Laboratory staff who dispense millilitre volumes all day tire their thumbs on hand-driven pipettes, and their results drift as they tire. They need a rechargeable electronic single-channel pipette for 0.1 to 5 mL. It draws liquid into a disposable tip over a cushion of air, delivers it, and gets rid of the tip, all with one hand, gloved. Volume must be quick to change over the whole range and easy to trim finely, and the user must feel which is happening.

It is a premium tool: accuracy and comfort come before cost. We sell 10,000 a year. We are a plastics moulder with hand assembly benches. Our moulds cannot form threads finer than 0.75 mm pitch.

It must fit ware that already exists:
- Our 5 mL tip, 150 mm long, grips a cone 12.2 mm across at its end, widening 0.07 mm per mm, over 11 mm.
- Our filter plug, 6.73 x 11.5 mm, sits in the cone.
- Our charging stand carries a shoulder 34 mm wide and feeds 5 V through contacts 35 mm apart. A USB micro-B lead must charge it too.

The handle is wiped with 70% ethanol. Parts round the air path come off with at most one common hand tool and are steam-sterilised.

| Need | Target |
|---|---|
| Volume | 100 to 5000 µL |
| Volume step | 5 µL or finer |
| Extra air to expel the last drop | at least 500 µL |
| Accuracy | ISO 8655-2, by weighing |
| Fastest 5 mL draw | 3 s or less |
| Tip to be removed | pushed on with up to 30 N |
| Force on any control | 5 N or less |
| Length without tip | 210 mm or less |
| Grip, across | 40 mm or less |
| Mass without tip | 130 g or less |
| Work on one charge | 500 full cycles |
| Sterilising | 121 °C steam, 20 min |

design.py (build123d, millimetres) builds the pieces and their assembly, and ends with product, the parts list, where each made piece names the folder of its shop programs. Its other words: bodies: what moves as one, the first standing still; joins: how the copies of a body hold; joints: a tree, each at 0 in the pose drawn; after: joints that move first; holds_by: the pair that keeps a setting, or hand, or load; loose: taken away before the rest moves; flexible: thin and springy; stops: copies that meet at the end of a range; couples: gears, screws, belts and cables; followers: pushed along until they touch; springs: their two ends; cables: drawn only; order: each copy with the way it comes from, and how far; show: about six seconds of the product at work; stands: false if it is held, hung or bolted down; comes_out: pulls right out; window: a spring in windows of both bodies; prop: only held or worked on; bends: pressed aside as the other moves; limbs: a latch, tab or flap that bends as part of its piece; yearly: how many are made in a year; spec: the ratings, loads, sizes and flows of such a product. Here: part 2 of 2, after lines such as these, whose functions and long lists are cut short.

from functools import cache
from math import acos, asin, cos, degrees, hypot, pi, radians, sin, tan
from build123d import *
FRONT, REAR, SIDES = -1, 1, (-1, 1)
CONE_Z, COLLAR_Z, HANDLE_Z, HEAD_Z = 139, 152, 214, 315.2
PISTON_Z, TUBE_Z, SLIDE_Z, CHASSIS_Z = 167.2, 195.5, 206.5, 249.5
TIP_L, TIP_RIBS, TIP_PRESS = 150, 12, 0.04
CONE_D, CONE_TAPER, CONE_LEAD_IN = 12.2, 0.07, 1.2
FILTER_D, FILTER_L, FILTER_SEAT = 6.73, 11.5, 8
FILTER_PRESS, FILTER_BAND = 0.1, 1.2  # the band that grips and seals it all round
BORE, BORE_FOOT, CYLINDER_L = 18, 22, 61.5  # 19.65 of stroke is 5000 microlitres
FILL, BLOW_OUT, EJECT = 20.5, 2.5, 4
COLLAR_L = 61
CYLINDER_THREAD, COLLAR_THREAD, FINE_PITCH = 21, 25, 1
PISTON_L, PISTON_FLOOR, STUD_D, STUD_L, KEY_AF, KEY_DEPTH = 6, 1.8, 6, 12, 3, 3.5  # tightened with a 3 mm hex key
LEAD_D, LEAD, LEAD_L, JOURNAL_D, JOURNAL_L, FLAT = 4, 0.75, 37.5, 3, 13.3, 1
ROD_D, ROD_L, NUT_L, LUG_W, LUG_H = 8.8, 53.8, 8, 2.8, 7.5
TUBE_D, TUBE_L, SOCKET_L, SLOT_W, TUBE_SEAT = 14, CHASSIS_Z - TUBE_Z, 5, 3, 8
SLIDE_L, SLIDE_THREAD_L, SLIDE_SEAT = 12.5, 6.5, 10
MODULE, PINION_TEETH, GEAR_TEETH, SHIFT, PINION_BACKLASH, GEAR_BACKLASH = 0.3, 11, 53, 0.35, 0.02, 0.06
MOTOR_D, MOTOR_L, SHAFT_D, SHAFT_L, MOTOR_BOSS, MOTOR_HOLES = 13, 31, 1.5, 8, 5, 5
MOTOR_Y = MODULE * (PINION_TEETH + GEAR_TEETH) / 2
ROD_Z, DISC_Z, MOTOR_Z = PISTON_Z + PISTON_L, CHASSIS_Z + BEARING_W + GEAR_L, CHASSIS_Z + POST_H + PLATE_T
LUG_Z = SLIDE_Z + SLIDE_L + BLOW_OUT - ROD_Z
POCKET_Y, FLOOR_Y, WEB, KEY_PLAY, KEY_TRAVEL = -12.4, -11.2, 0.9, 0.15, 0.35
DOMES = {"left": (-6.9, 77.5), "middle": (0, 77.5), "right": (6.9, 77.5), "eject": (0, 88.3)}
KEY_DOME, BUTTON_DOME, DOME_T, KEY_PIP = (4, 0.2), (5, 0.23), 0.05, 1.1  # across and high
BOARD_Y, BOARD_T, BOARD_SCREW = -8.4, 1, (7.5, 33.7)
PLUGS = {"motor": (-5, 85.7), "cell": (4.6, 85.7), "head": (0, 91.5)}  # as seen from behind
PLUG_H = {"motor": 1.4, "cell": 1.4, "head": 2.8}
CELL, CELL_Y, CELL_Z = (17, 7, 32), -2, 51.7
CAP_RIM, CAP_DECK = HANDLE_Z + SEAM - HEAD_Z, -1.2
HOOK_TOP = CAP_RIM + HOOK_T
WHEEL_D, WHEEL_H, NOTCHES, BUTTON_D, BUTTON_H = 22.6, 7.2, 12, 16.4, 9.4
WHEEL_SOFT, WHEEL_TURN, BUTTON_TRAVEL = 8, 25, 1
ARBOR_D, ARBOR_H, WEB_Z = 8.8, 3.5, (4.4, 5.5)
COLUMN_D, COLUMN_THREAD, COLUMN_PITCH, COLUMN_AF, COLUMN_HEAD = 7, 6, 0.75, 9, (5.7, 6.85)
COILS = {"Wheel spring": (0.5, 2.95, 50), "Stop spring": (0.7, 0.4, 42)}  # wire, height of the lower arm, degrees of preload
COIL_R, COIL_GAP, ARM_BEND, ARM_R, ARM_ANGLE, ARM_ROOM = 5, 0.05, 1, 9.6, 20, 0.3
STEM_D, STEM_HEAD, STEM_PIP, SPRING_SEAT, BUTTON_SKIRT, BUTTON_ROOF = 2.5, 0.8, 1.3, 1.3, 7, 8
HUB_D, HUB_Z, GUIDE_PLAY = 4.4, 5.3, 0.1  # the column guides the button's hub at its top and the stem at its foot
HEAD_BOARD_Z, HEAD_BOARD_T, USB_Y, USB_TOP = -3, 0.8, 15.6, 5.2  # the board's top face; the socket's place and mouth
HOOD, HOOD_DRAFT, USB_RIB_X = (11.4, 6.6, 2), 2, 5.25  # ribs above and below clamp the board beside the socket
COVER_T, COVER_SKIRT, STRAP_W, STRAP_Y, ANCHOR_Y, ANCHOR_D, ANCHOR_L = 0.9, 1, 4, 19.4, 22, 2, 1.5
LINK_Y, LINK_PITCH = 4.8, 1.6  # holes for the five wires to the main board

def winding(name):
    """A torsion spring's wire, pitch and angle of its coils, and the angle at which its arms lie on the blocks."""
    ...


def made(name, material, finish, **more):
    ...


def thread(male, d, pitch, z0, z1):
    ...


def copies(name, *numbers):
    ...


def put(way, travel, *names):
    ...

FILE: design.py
def plug(name, shift):
    x, z = PLUGS[name]
    return [shift - x, BOARD_Y + PLUG_H[name], HANDLE_Z + z], FORE


def arm_tip(name, side):
    _, pitch, angle, arms = winding(name)
    return [side * ARM_R * sin(radians(arms)), ARM_R * cos(radians(arms)), HEAD_Z + COILS[name][1] + (side < 0) * pitch * angle / 360]


def lead(colour, *points):
    return {"d": 0.7, "finish": f"{colour} plastic", "through": [["frame", *point] for point in points]}


def act(name, joint, grip, at, by, curve):
    return {"act": name, "joint": joint, "from": curve[0][0], "to": curve[-1][0], "grip": grip, "at": at, "hold": "Rear shell-1", "by": by,
            "curve": curve, "source": "worked"}


def key_act(name, key):
    x, z = DOMES[key]
    return act(name, f"{key} key", KEYS[key], [x, -15.7, HANDLE_Z + z], [["Key gasket-1", KEYS[key]], "bought snap dome"],
               [[0, 0.5], [KEY_TRAVEL - KEY_DOME[1], 0.8], [0.25, 3.9], [0.32, 2.8], [KEY_TRAVEL, 4]])


UP, DOWN, FORE, AFT, RIGHT, LEFT = [0, 0, 1], [0, 0, -1], [0, -1, 0], [0, 1, 0], [1, 0, 0], [-1, 0, 0]
WHITE, DARK = "#f2f1f4 plastic", "#1c1d20 plastic"
KEYS = {name: f"{name.title()} key-1" for name in DOMES}
TIP_PUSH, TIP_OFF = 2.3, 30
RATIO = GEAR_TEETH / PINION_TEETH
MOTOR_TURN = 360 * RATIO / LEAD  # degrees of the motor for 1 mm of the piston
COLLAR_TURN, CYLINDER_TURN = 360 * SLIDE_THREAD_L / FINE_PITCH, 360 * SOCKET_L / FINE_PITCH
STROKE = 5000 / (pi * BORE ** 2 / 4)
THREADS = {
    "Cylinder": [thread(True, CYLINDER_THREAD, FINE_PITCH, 55.5, CYLINDER_L)],
    "Guide tube": [thread(False, CYLINDER_THREAD, FINE_PITCH, 0, SOCKET_L)],
    "Collar": [thread(False, COLLAR_THREAD, FINE_PITCH, SLIDE_Z - COLLAR_Z, COLLAR_L)],
    "Ejector slide": [thread(True, COLLAR_THREAD, FINE_PITCH, 0, SLIDE_THREAD_L)],
    "Piston": [thread(True, STUD_D, LEAD, PISTON_L, PISTON_L + STUD_L)],
    "Rod": [thread(False, STUD_D, LEAD, 0, STUD_L + 2), thread(False, LEAD_D, LEAD, ROD_L - NUT_L, ROD_L)],
    "Lead screw": [thread(True, LEAD_D, LEAD, -LEAD_L, -1 - LEAD)],
    "Column": [thread(True, COLUMN_THREAD, COLUMN_PITCH, CAP_DECK, ARBOR_H)],
    "Top cap": [thread(False, COLUMN_THREAD, COLUMN_PITCH, CAP_DECK, ARBOR_H)],
}
MOTOR_OHMS, MOTOR_TORQUE = 2.8, 3.8  # stalled on a full cell it draws 1.5 A at most
MOTOR = f"coreless DC motor 13 x 31, 3.7 V 2.7 W, {MOTOR_OHMS} ohm, 5.35 mNm/A, 6500 rpm, {MOTOR_TORQUE} mNm continuous"

product = {
    "name": "Electronic single-channel pipette, 100 to 5000 uL",
    "yearly": 10000,
    "stands": False,
    "pieces": {
        **made("Front shell", "PC-ABS", WHITE),
        **made("Rear shell", "PC-ABS", WHITE),
        **made("Top cap", "PC-ABS", WHITE, threads=THREADS["Top cap"]),
        **made("Socket cover", "silicone", "white rubber"),
        **made("Cell tray", "PC-ABS", WHITE),
        **made("Window", "PC", "#07090b plastic"),  # smoked, so that the display shines through
        **{name: piece for key in KEYS.values() for name, piece in made(key[:-2], "PC-ABS", WHITE).items()},
        **made("Wheel", "PA6", "#18243a plastic"),
        **made("Wheel spring", "stainless spring steel 301", "stainless steel", flexible=True),
        **made("Stop spring", "stainless spring steel 301", "stainless steel", flexible=True),
        **made("Spacer", "stainless steel 304", "stainless steel"),
        **made("Column", "acetal (POM)", WHITE, threads=THREADS["Column"]),
        **made("Stem", "stainless steel 304", "stainless steel"),
        **made("Button", "PP", "#12b0ac plastic"),
        **made("Button spring", "stainless steel 304", "stainless steel"),
        **made("Contact", "brass C260", "gold"),
        **made("Head board", "FR4", "green"),
        **made("Main board", "FR4", "green"),
        **made("Foam pad", "foam", "dark grey foam"),
        **made("Key gasket", "foam", "dark grey foam", flexible=True),
        **made("Chassis", "PBT-GF30", DARK),
        **made("Motor plate", "stainless steel 304", "stainless steel"),
        **made("Pinion", "brass C360", "brass"),
        **made("Gear", "acetal (POM)", WHITE),
        **made("Encoder disc", "stainless steel 304", "stainless steel"),
        **made("Lead screw", "stainless steel 304", "stainless steel", threads=THREADS["Lead screw"]),
        **made("Guide tube", "PBT-GF30", DARK, threads=THREADS["Guide tube"]),
        **made("Rod", "acetal (POM)", WHITE, threads=THREADS["Rod"]),
        **made("Ejector slide", "acetal (POM)", DARK, threads=THREADS["Ejector slide"]),
        **made("Ejector spring", "stainless steel 304", "stainless steel"),
        **made("Piston", "PPS-GF40", "#5a4a38 plastic", threads=THREADS["Piston"]),
        **made("Piston spring", "stainless steel 304", "stainless steel"),
        **made("Seal", "rubber EPDM", "black rubber"),
        **made("Cylinder", "PVDF", DARK, threads=THREADS["Cylinder"]),
        **made("Collar", "PP", "#e9e8ea plastic", threads=THREADS["Collar"]),
        "Tip": {"bought": "pipette tip 5 mL, 150 long", "material": "PP medical", "finish": "clear", "grams": 2, "prop": True},
        "Filter": {"bought": "porous PE filter plug 6.73 x 11.5", "material": "LDPE", "finish": "white plastic", "grams": 0.2},
        "Motor": {"bought": MOTOR, "finish": "steel", "grams": 17,
                  "threads": [{"male": False, "d": 1.6, "pitch": 0.35, "from": [s * MOTOR_HOLES, 0, 0], "to": [s * MOTOR_HOLES, 0, 3]} for s in SIDES]},
        "Motor shaft": {"bought": MOTOR, "material": "stainless steel 420", "finish": "steel", "grams": 0.25},
        "Cell": {"bought": "lithium polymer cell 7 x 17 x 32, 3.7 V 350 mAh, 5 C, with protection circuit, thermistor and plug",
                 "finish": "aluminium", "grams": 7.5},
        "Display": {"bought": "OLED display 19 x 33, I2C, 3.3 V 0.05 W", "material": "glass", "finish": "black", "grams": 2.2},
        "Slot sensor": {"bought": "two-channel slotted optical sensor, gap 3, beams 0.8 apart, SMD", "finish": "black plastic", "grams": 0.1},
        **{name: {"bought": f"metal snap dome {size}, on adhesive film", "material": "stainless spring steel 301", "finish": "stainless steel",
                  "grams": 0.006, "flexible": True} for name, size in (("Snap dome", "4 mm, 3 N"), ("Button dome", "5 mm, 2 N"))},
        "Magnet": {"bought": "MAGNET 3x3"},
        "Bearing outer ring": {"bought": "BEARING 623"},
        "Bearing inner ring": {"bought": "BEARING 623"},
        "Clip": {"bought": "DIN6799 2.3"},
        "Shell screw": {"bought": "TAPPING 1.7x8"},
        "Short screw": {"bought": "TAPPING 1.7x5"},
        "Motor screw": {"bought": "ISO7045 M1.6x3"},
    },
    "bodies": {
        "frame": [],
        "rotor": ["Motor shaft-1", "Pinion-1"],
        "spindle": ["Lead screw-1", "Bearing inner ring-1", "Gear-1", "Encoder disc-1", "Clip-1"],
        "plunger": ["Rod-1", "Piston-1", "Seal-1"],  # the piston unscrews from the rod for cleaning
        "ejector": ["Ejector slide-1"],
        "collar": ["Collar-1"],
        "cylinder": ["Cylinder-1"],
        "filter": ["Filter-1"],
        "tip": ["Tip-1"],
        "wheel": ["Wheel-1", *copies("Magnet", 1, 2)],
        "button": ["Button-1", "Stem-1"],
        **{f"{name} key": [key] for name, key in KEYS.items()},
    },
    "joins": [
        ["Window-1", "Front shell-1", "glue"],
        ["Cell-1", "Cell tray-1", "glue"],  # double-sided tape
        ["Socket cover-1", "Top cap-1", "snap"],
        ["Bearing outer ring-1", "Chassis-1", "press"],
        ["Stem-1", "Button-1", "press"],
        ["Pinion-1", "Motor shaft-1", "glue"],  # retaining compound, which spares the motor's bearings a press
        ["Display-1", "Main board-1", "solder"],
        ["Slot sensor-1", "Main board-1", "solder"],
        ["Foam pad-1", "Main board-1", "glue"],
        ["Key gasket-1", "Main board-1", "glue"],
        ["Button dome-1", "Head board-1", "glue"],  # the domes lie under adhesive film
        *[[dome, "Main board-1", "glue"] for dome in copies("Snap dome", 1, 2, 3, 4)],
        *[[magnet, "Wheel-1", "press"] for magnet in copies("Magnet", 1, 2)],
        *[[contact, "Head board-1", "solder"] for contact in copies("Contact", 1, 2)],
    ],
    "joints": [
        {"name": "motor", "type": "hinge", "on": "frame", "moves": "rotor", "at": [0, MOTOR_Y, MOTOR_Z], "axis": UP,
         "range": [-(BLOW_OUT + EJECT) * MOTOR_TURN, FILL * MOTOR_TURN]},
        {"name": "spindle", "type": "hinge", "on": "frame", "moves": "spindle", "at": [0, 0, CHASSIS_Z], "axis": UP},
        {"name": "piston", "type": "slide", "on": "frame", "moves": "plunger", "at": [0, 0, ROD_Z + LUG_Z], "axis": UP, "range": [-BLOW_OUT - EJECT, FILL]},
        {"name": "ejector", "type": "slide", "on": "frame", "moves": "ejector", "at": [0, 0, HANDLE_Z], "axis": DOWN, "range": [0, EJECT]},
        {"name": "collar", "type": "screw", "on": "ejector", "moves": "collar", "at": [0, 0, SLIDE_Z], "axis": DOWN, "pitch": FINE_PITCH,
         "range": [0, COLLAR_TURN], "comes_out": True},
        {"name": "cylinder", "type": "screw", "on": "frame", "moves": "cylinder", "at": [0, 0, TUBE_Z], "axis": DOWN, "pitch": FINE_PITCH,
         "range": [0, CYLINDER_TURN], "comes_out": True, "after": {"collar": COLLAR_TURN}},
        {"name": "tip", "type": "slide", "on": "cylinder", "moves": "tip", "at": [0, 0, CONE_Z], "axis": DOWN, "range": [0, TIP_OFF], "loose": True,
         "holds_by": ["Tip-1", "Cylinder-1"]},
        {"name": "filter", "type": "slide", "on": "cylinder", "moves": "filter", "at": [0, 0, CONE_Z], "axis": DOWN, "range": [0, FILTER_SEAT + 1],
         "comes_out": True, "after": {"tip": TIP_OFF}, "holds_by": ["Filter-1", "Cylinder-1"]},
        {"name": "wheel", "type": "hinge", "on": "frame", "moves": "wheel", "at": [0, 0, HEAD_Z + ARBOR_H], "axis": UP, "range": [-WHEEL_TURN, WHEEL_TURN]},
        {"name": "button", "type": "slide", "on": "frame", "moves": "button", "at": [0, 0, HEAD_Z], "axis": DOWN, "range": [0, BUTTON_TRAVEL]},
        *[{"name": f"{name} key", "type": "slide", "on": "frame", "moves": f"{name} key", "at": [x, FLOOR_Y, HANDLE_Z + z], "axis": AFT,
           "range": [0, KEY_TRAVEL]} for name, (x, z) in DOMES.items()],
    ],
    "stops": [
        {"joint": "piston", "at": FILL, "between": ["Rod-1", "Chassis-1"]},
        {"joint": "piston", "at": -BLOW_OUT - EJECT, "between": ["Rod-1", "Ejector slide-1"]},  # the slide then lies on the tube
        {"joint": "ejector", "at": 0, "between": ["Ejector slide-1", "Rear shell-1"]},
        {"joint": "ejector", "at": EJECT, "between": ["Ejector slide-1", "Guide tube-1"]},
        {"joint": "collar", "at": 0, "between": ["Collar-1", "Ejector slide-1"]},
        {"joint": "cylinder", "at": 0, "between": ["Cylinder-1", "Guide tube-1"]},
        {"joint": "filter", "at": 0, "between": ["Filter-1", "Cylinder-1"]},
        *[{"joint": "wheel", "at": s * WHEEL_TURN, "between": ["Wheel-1", "Top cap-1"]} for s in SIDES],
        {"joint": "button", "at": 0, "between": ["Stem-1", "Column-1"]},
        # button and keys end on their flattened domes, which lie on the boards
        {"joint": "button", "at": BUTTON_TRAVEL, "between": ["Stem-1", "Head board-1"]},
        *[{"joint": f"{name} key", "at": at, "between": [key, other]} for name, key in KEYS.items()
          for at, other in ((0, "Front shell-1"), (KEY_TRAVEL, "Main board-1"))],
    ],
    "couples": [
        {"follows": "spindle", "drive": "motor", "ratio": -1 / RATIO, "between": ["Gear-1", "Pinion-1"]},
        {"follows": "piston", "drive": "spindle", "ratio": -LEAD / 360, "between": ["Rod-1", "Lead screw-1"]},
    ],
    "followers": [{"joint": "ejector", "between": ["Ejector slide-1", "Rod-1"], "toward": -1}],
    "limbs": [{"name": "cover", "of": "Socket cover-1", "box": [[-HOOD[0], 0, HOOK_TOP + COVER_T + 0.1], [HOOD[0], ANCHOR_Y, WHEEL_H]],
               "at": [0, STRAP_Y, HOOK_TOP + COVER_T + 0.1], "axis": LEFT, "range": [0, 90]}],
    # the keys also squeeze the gasket
    "bends": [["Button dome-1", "Stem-1"], *[[f"Snap dome-{k}", key] for k, key in enumerate(KEYS.values(), 1)]],
    "springs": [
        {"copy": "Piston spring-1", "from": ["plunger", [0, 0, PISTON_Z + PISTON_FLOOR]], "to": ["frame", [0, 0, TUBE_Z + TUBE_SEAT]]},
        {"copy": "Ejector spring-1", "from": ["frame", [0, 0, TUBE_Z + SOCKET_L + 1.5]], "to": ["ejector", [0, 0, SLIDE_Z + SLIDE_SEAT]]},
        {"copy": "Button spring-1", "from": ["frame", [0, 0, HEAD_Z + SPRING_SEAT]], "to": ["button", [0, 0, HEAD_Z + HUB_Z]]},
        *[{"copy": f"{name}-1", "from": ["frame", arm_tip(name, 1)], "to": ["wheel", arm_tip(name, -1)], "window": True} for name in COILS],
    ],
    "cables": [  # without their plugs and the slack to plug them in
        *[lead(colour, ([s * 4, MOTOR_Y, MOTOR_Z + MOTOR_L + 1.8], UP), ([5 + s * 0.5, 2, MOTOR_Z + MOTOR_L + 6], FORE), plug("motor", s * 0.5))
          for s, colour in zip(SIDES, ("red", "black"))],
        *[lead(colour, ([k - PLUGS["cell"][0], CELL_Y, HANDLE_Z + CELL_Z + CELL[2]], UP), plug("cell", k)) for k, colour in enumerate(("black", "yellow", "red"), -1)],
        *[lead(colour, ([k * LINK_PITCH, LINK_Y, HEAD_Z + HEAD_BOARD_Z - HEAD_BOARD_T], DOWN), plug("head", k))
          for k, colour in enumerate(("red", "black", "orange", "blue", "white"), -2)],
    ],
    "order": [
        {"group": "motor", "steps": [
            {"put": ["Motor-1", "Motor shaft-1"]}, put(DOWN, 12, "Motor plate-1"), put(DOWN, 12, *copies("Motor screw", 1, 2)), put(DOWN, 8, "Pinion-1")]},
        {"group": "tube", "steps": [{"put": ["Guide tube-1"]}, put(UP, 55, "Ejector spring-1"), put(UP, 50, "Ejector slide-1")]},
        {"group": "drive", "steps": [
            {"put": ["Chassis-1"]}, put(DOWN, 20, "Bearing outer ring-1", "Bearing inner ring-1"), put(DOWN, 30, "Lead screw-1"), put(UP, 15, "Gear-1"),
            put(UP, 10, "Encoder disc-1"), put(LEFT, 15, "Clip-1"), put(UP, 15, "@motor"), put(UP, 45, *copies("Short screw", 5, 6)),
            # the mesh is set, and the motor's screws are tightened from below, past the deck's edge
            put(DOWN, 25, "Rod-1"), put(DOWN, 85, "@tube"), put(LEFT, 10, "Short screw-7"), put(RIGHT, 10, "Short screw-8")]},
        {"group": "head board", "steps": [{"put": ["Head board-1"]}, put(UP, 5, "Button dome-1", *copies("Contact", 1, 2))]},
        {"group": "wheel", "steps": [{"put": ["Wheel-1"]}, put(DOWN, 6, *copies("Magnet", 1, 2))]},
        {"group": "head", "steps": [
            {"put": ["Top cap-1"]}, put(UP, 8, "Stop spring-1"), put(UP, 8, "Spacer-1"), put(UP, 8, "Wheel spring-1"), put(UP, 10, "@wheel"),
            put(UP, 12, "Column-1"), put(DOWN, 25, "Stem-1"), put(UP, 10, "Button spring-1"), put(UP, 8, "Button-1"), put(DOWN, 15, "@head board"),
            put(DOWN, 15, *copies("Short screw", 3, 4))]},
        {"group": "main board", "steps": [
            {"put": ["Main board-1"]}, put(FORE, 5, "Display-1", *copies("Snap dome", 1, 2, 3, 4)), put(FORE, 5, "Key gasket-1"),
            put(AFT, 8, "Slot sensor-1", "Foam pad-1")]},
        {"group": "front", "steps": [{"put": ["Front shell-1"]}, put(FORE, 10, "Window-1"), *[put(AFT, 25, key) for key in KEYS.values()]]},
        {"group": "piston", "steps": [{"put": ["Piston-1"]}, put(DOWN, 8, "Seal-1")]},
        {"group": "cell", "steps": [{"put": ["Cell tray-1"]}, put(FORE, 15, "Cell-1")]},
        {"group": "works", "steps": [
            {"put": ["@drive"]}, put(FORE, 25, "@cell"), put(FORE, 20, "@main board"), put(FORE, 15, *copies("Short screw", 1, 2))]},
        # the handle is built face down, and all leads are plugged in before the rear shell goes on
        {"put": ["@front"]}, put(AFT, 35, "@works"), put(AFT, 35, "Rear shell-1"),
        put(AFT, 50, *copies("Shell screw", 1, 2)), put(UP, 15, "@head"), put(AFT, 50, *copies("Shell screw", 3, 4)),
        put(UP, 15, *copies("Short screw", 9, 10)), put(UP, 10, "Socket cover-1"), put(DOWN, 40, "Piston spring-1"), put(DOWN, 18, "@piston"),
        put(DOWN, 40, "Cylinder-1"), put(DOWN, 80, "Collar-1"), put(DOWN, 12, "Filter-1"), put(DOWN, 20, "Tip-1"),
    ],
    "show": [
        {"light": True, "seconds": 0.4},
        {"move": {"wheel": WHEEL_TURN}, "seconds": 0.6}, {"move": {"wheel": 0, "button": BUTTON_TRAVEL}, "seconds": 0.5},
        {"move": {"button": 0, "motor": STROKE * MOTOR_TURN}, "seconds": 1.4}, {"move": {"motor": -BLOW_OUT * MOTOR_TURN}, "seconds": 1.4},
        {"move": {"eject key": KEY_TRAVEL, "motor": -(BLOW_OUT + EJECT - TIP_PUSH) * MOTOR_TURN}, "seconds": 0.4},
        {"move": {"motor": -(BLOW_OUT + EJECT) * MOTOR_TURN, "tip": TIP_PUSH}, "seconds": 0.4}, {"move": {"tip": TIP_OFF}, "seconds": 0.3},
        {"move": {"eject key": 0, "motor": 0}, "seconds": 0.6}, {"move": {"tip": 0}, "seconds": 0.4},
    ],
    "spec": {
        "size": [37.5, 62, 189], "grams": 115, "volts": 3.7, "watts": 3,
        "wetted": ["Tip-1"], "meets": ["water", "ethanol", "autoclave"],
        "work": [{"drive": "motor", "by": "motor", "out": "piston", "travel": FILL + BLOW_OUT + EJECT, "newtons": 30, "rated": MOTOR_TORQUE}],
        "loads": [{"on": "Cylinder-1", "newtons": 30, "way": UP, "at": [CONE_D / 2 - 1, 0, CONE_Z]}],
        "flows": [{"of": "air", "bar": 0.05, "in": [0, 0, CONE_Z + FILTER_SEAT + 0.7], "out": [0, 0, PISTON_Z - 2], "bore": 4}],
        "acts": [
            act("tip on", "tip", "Tip-1", [0, -7, TIP_L - 6], [["Tip-1", "Cylinder-1"]], [[TIP_L - CONE_Z, 0], [TIP_PRESS / CONE_TAPER, 0], [0, 20]]),
            key_act("key press", "middle"),
            act("volume dial", "wheel", "Wheel-1", [WHEEL_D / 2 - 0.3, 0, HEAD_Z + 4], ["Wheel spring-1", "Stop spring-1"],
                [[0, 8], [-WHEEL_SOFT, 9], [-WHEEL_SOFT - 0.5, 34], [-WHEEL_TURN, 46]]),  # the same either way
            act("press the button to fill or empty", "button", "Button-1", [0, 0, HEAD_Z + BUTTON_H - 0.3], ["Button spring-1", "bought snap dome"],
                [[0, 0.6], [0.77, 0.8], [0.88, 2.8], [0.96, 1.9], [BUTTON_TRAVEL, 3.3]]),
            key_act("key press to eject the tip", "eject"),
            act("pull the filter", "filter", "Filter-1", [0, -FILTER_D / 2, CONE_Z - 1.6], [["Filter-1", "Cylinder-1"]],
                [[0, 15], [FILTER_BAND + 0.4, 0], [FILTER_SEAT, 0]]),
            act("unscrew the collar", "collar", "Collar-1", [0, -13.5, COLLAR_Z + 48], [["Collar-1", "Ejector slide-1"]],
                [[0, 120], [20, 10], [COLLAR_TURN, 5]]),
            act("unscrew the cylinder", "cylinder", "Cylinder-1", [0, -10.3, CONE_Z + 35], [["Cylinder-1", "Guide tube-1"], ["Seal-1", "Cylinder-1"], "grease"],
                [[0, 180], [20, 45], [CYLINDER_TURN, 40]]),
        ],
    },
}
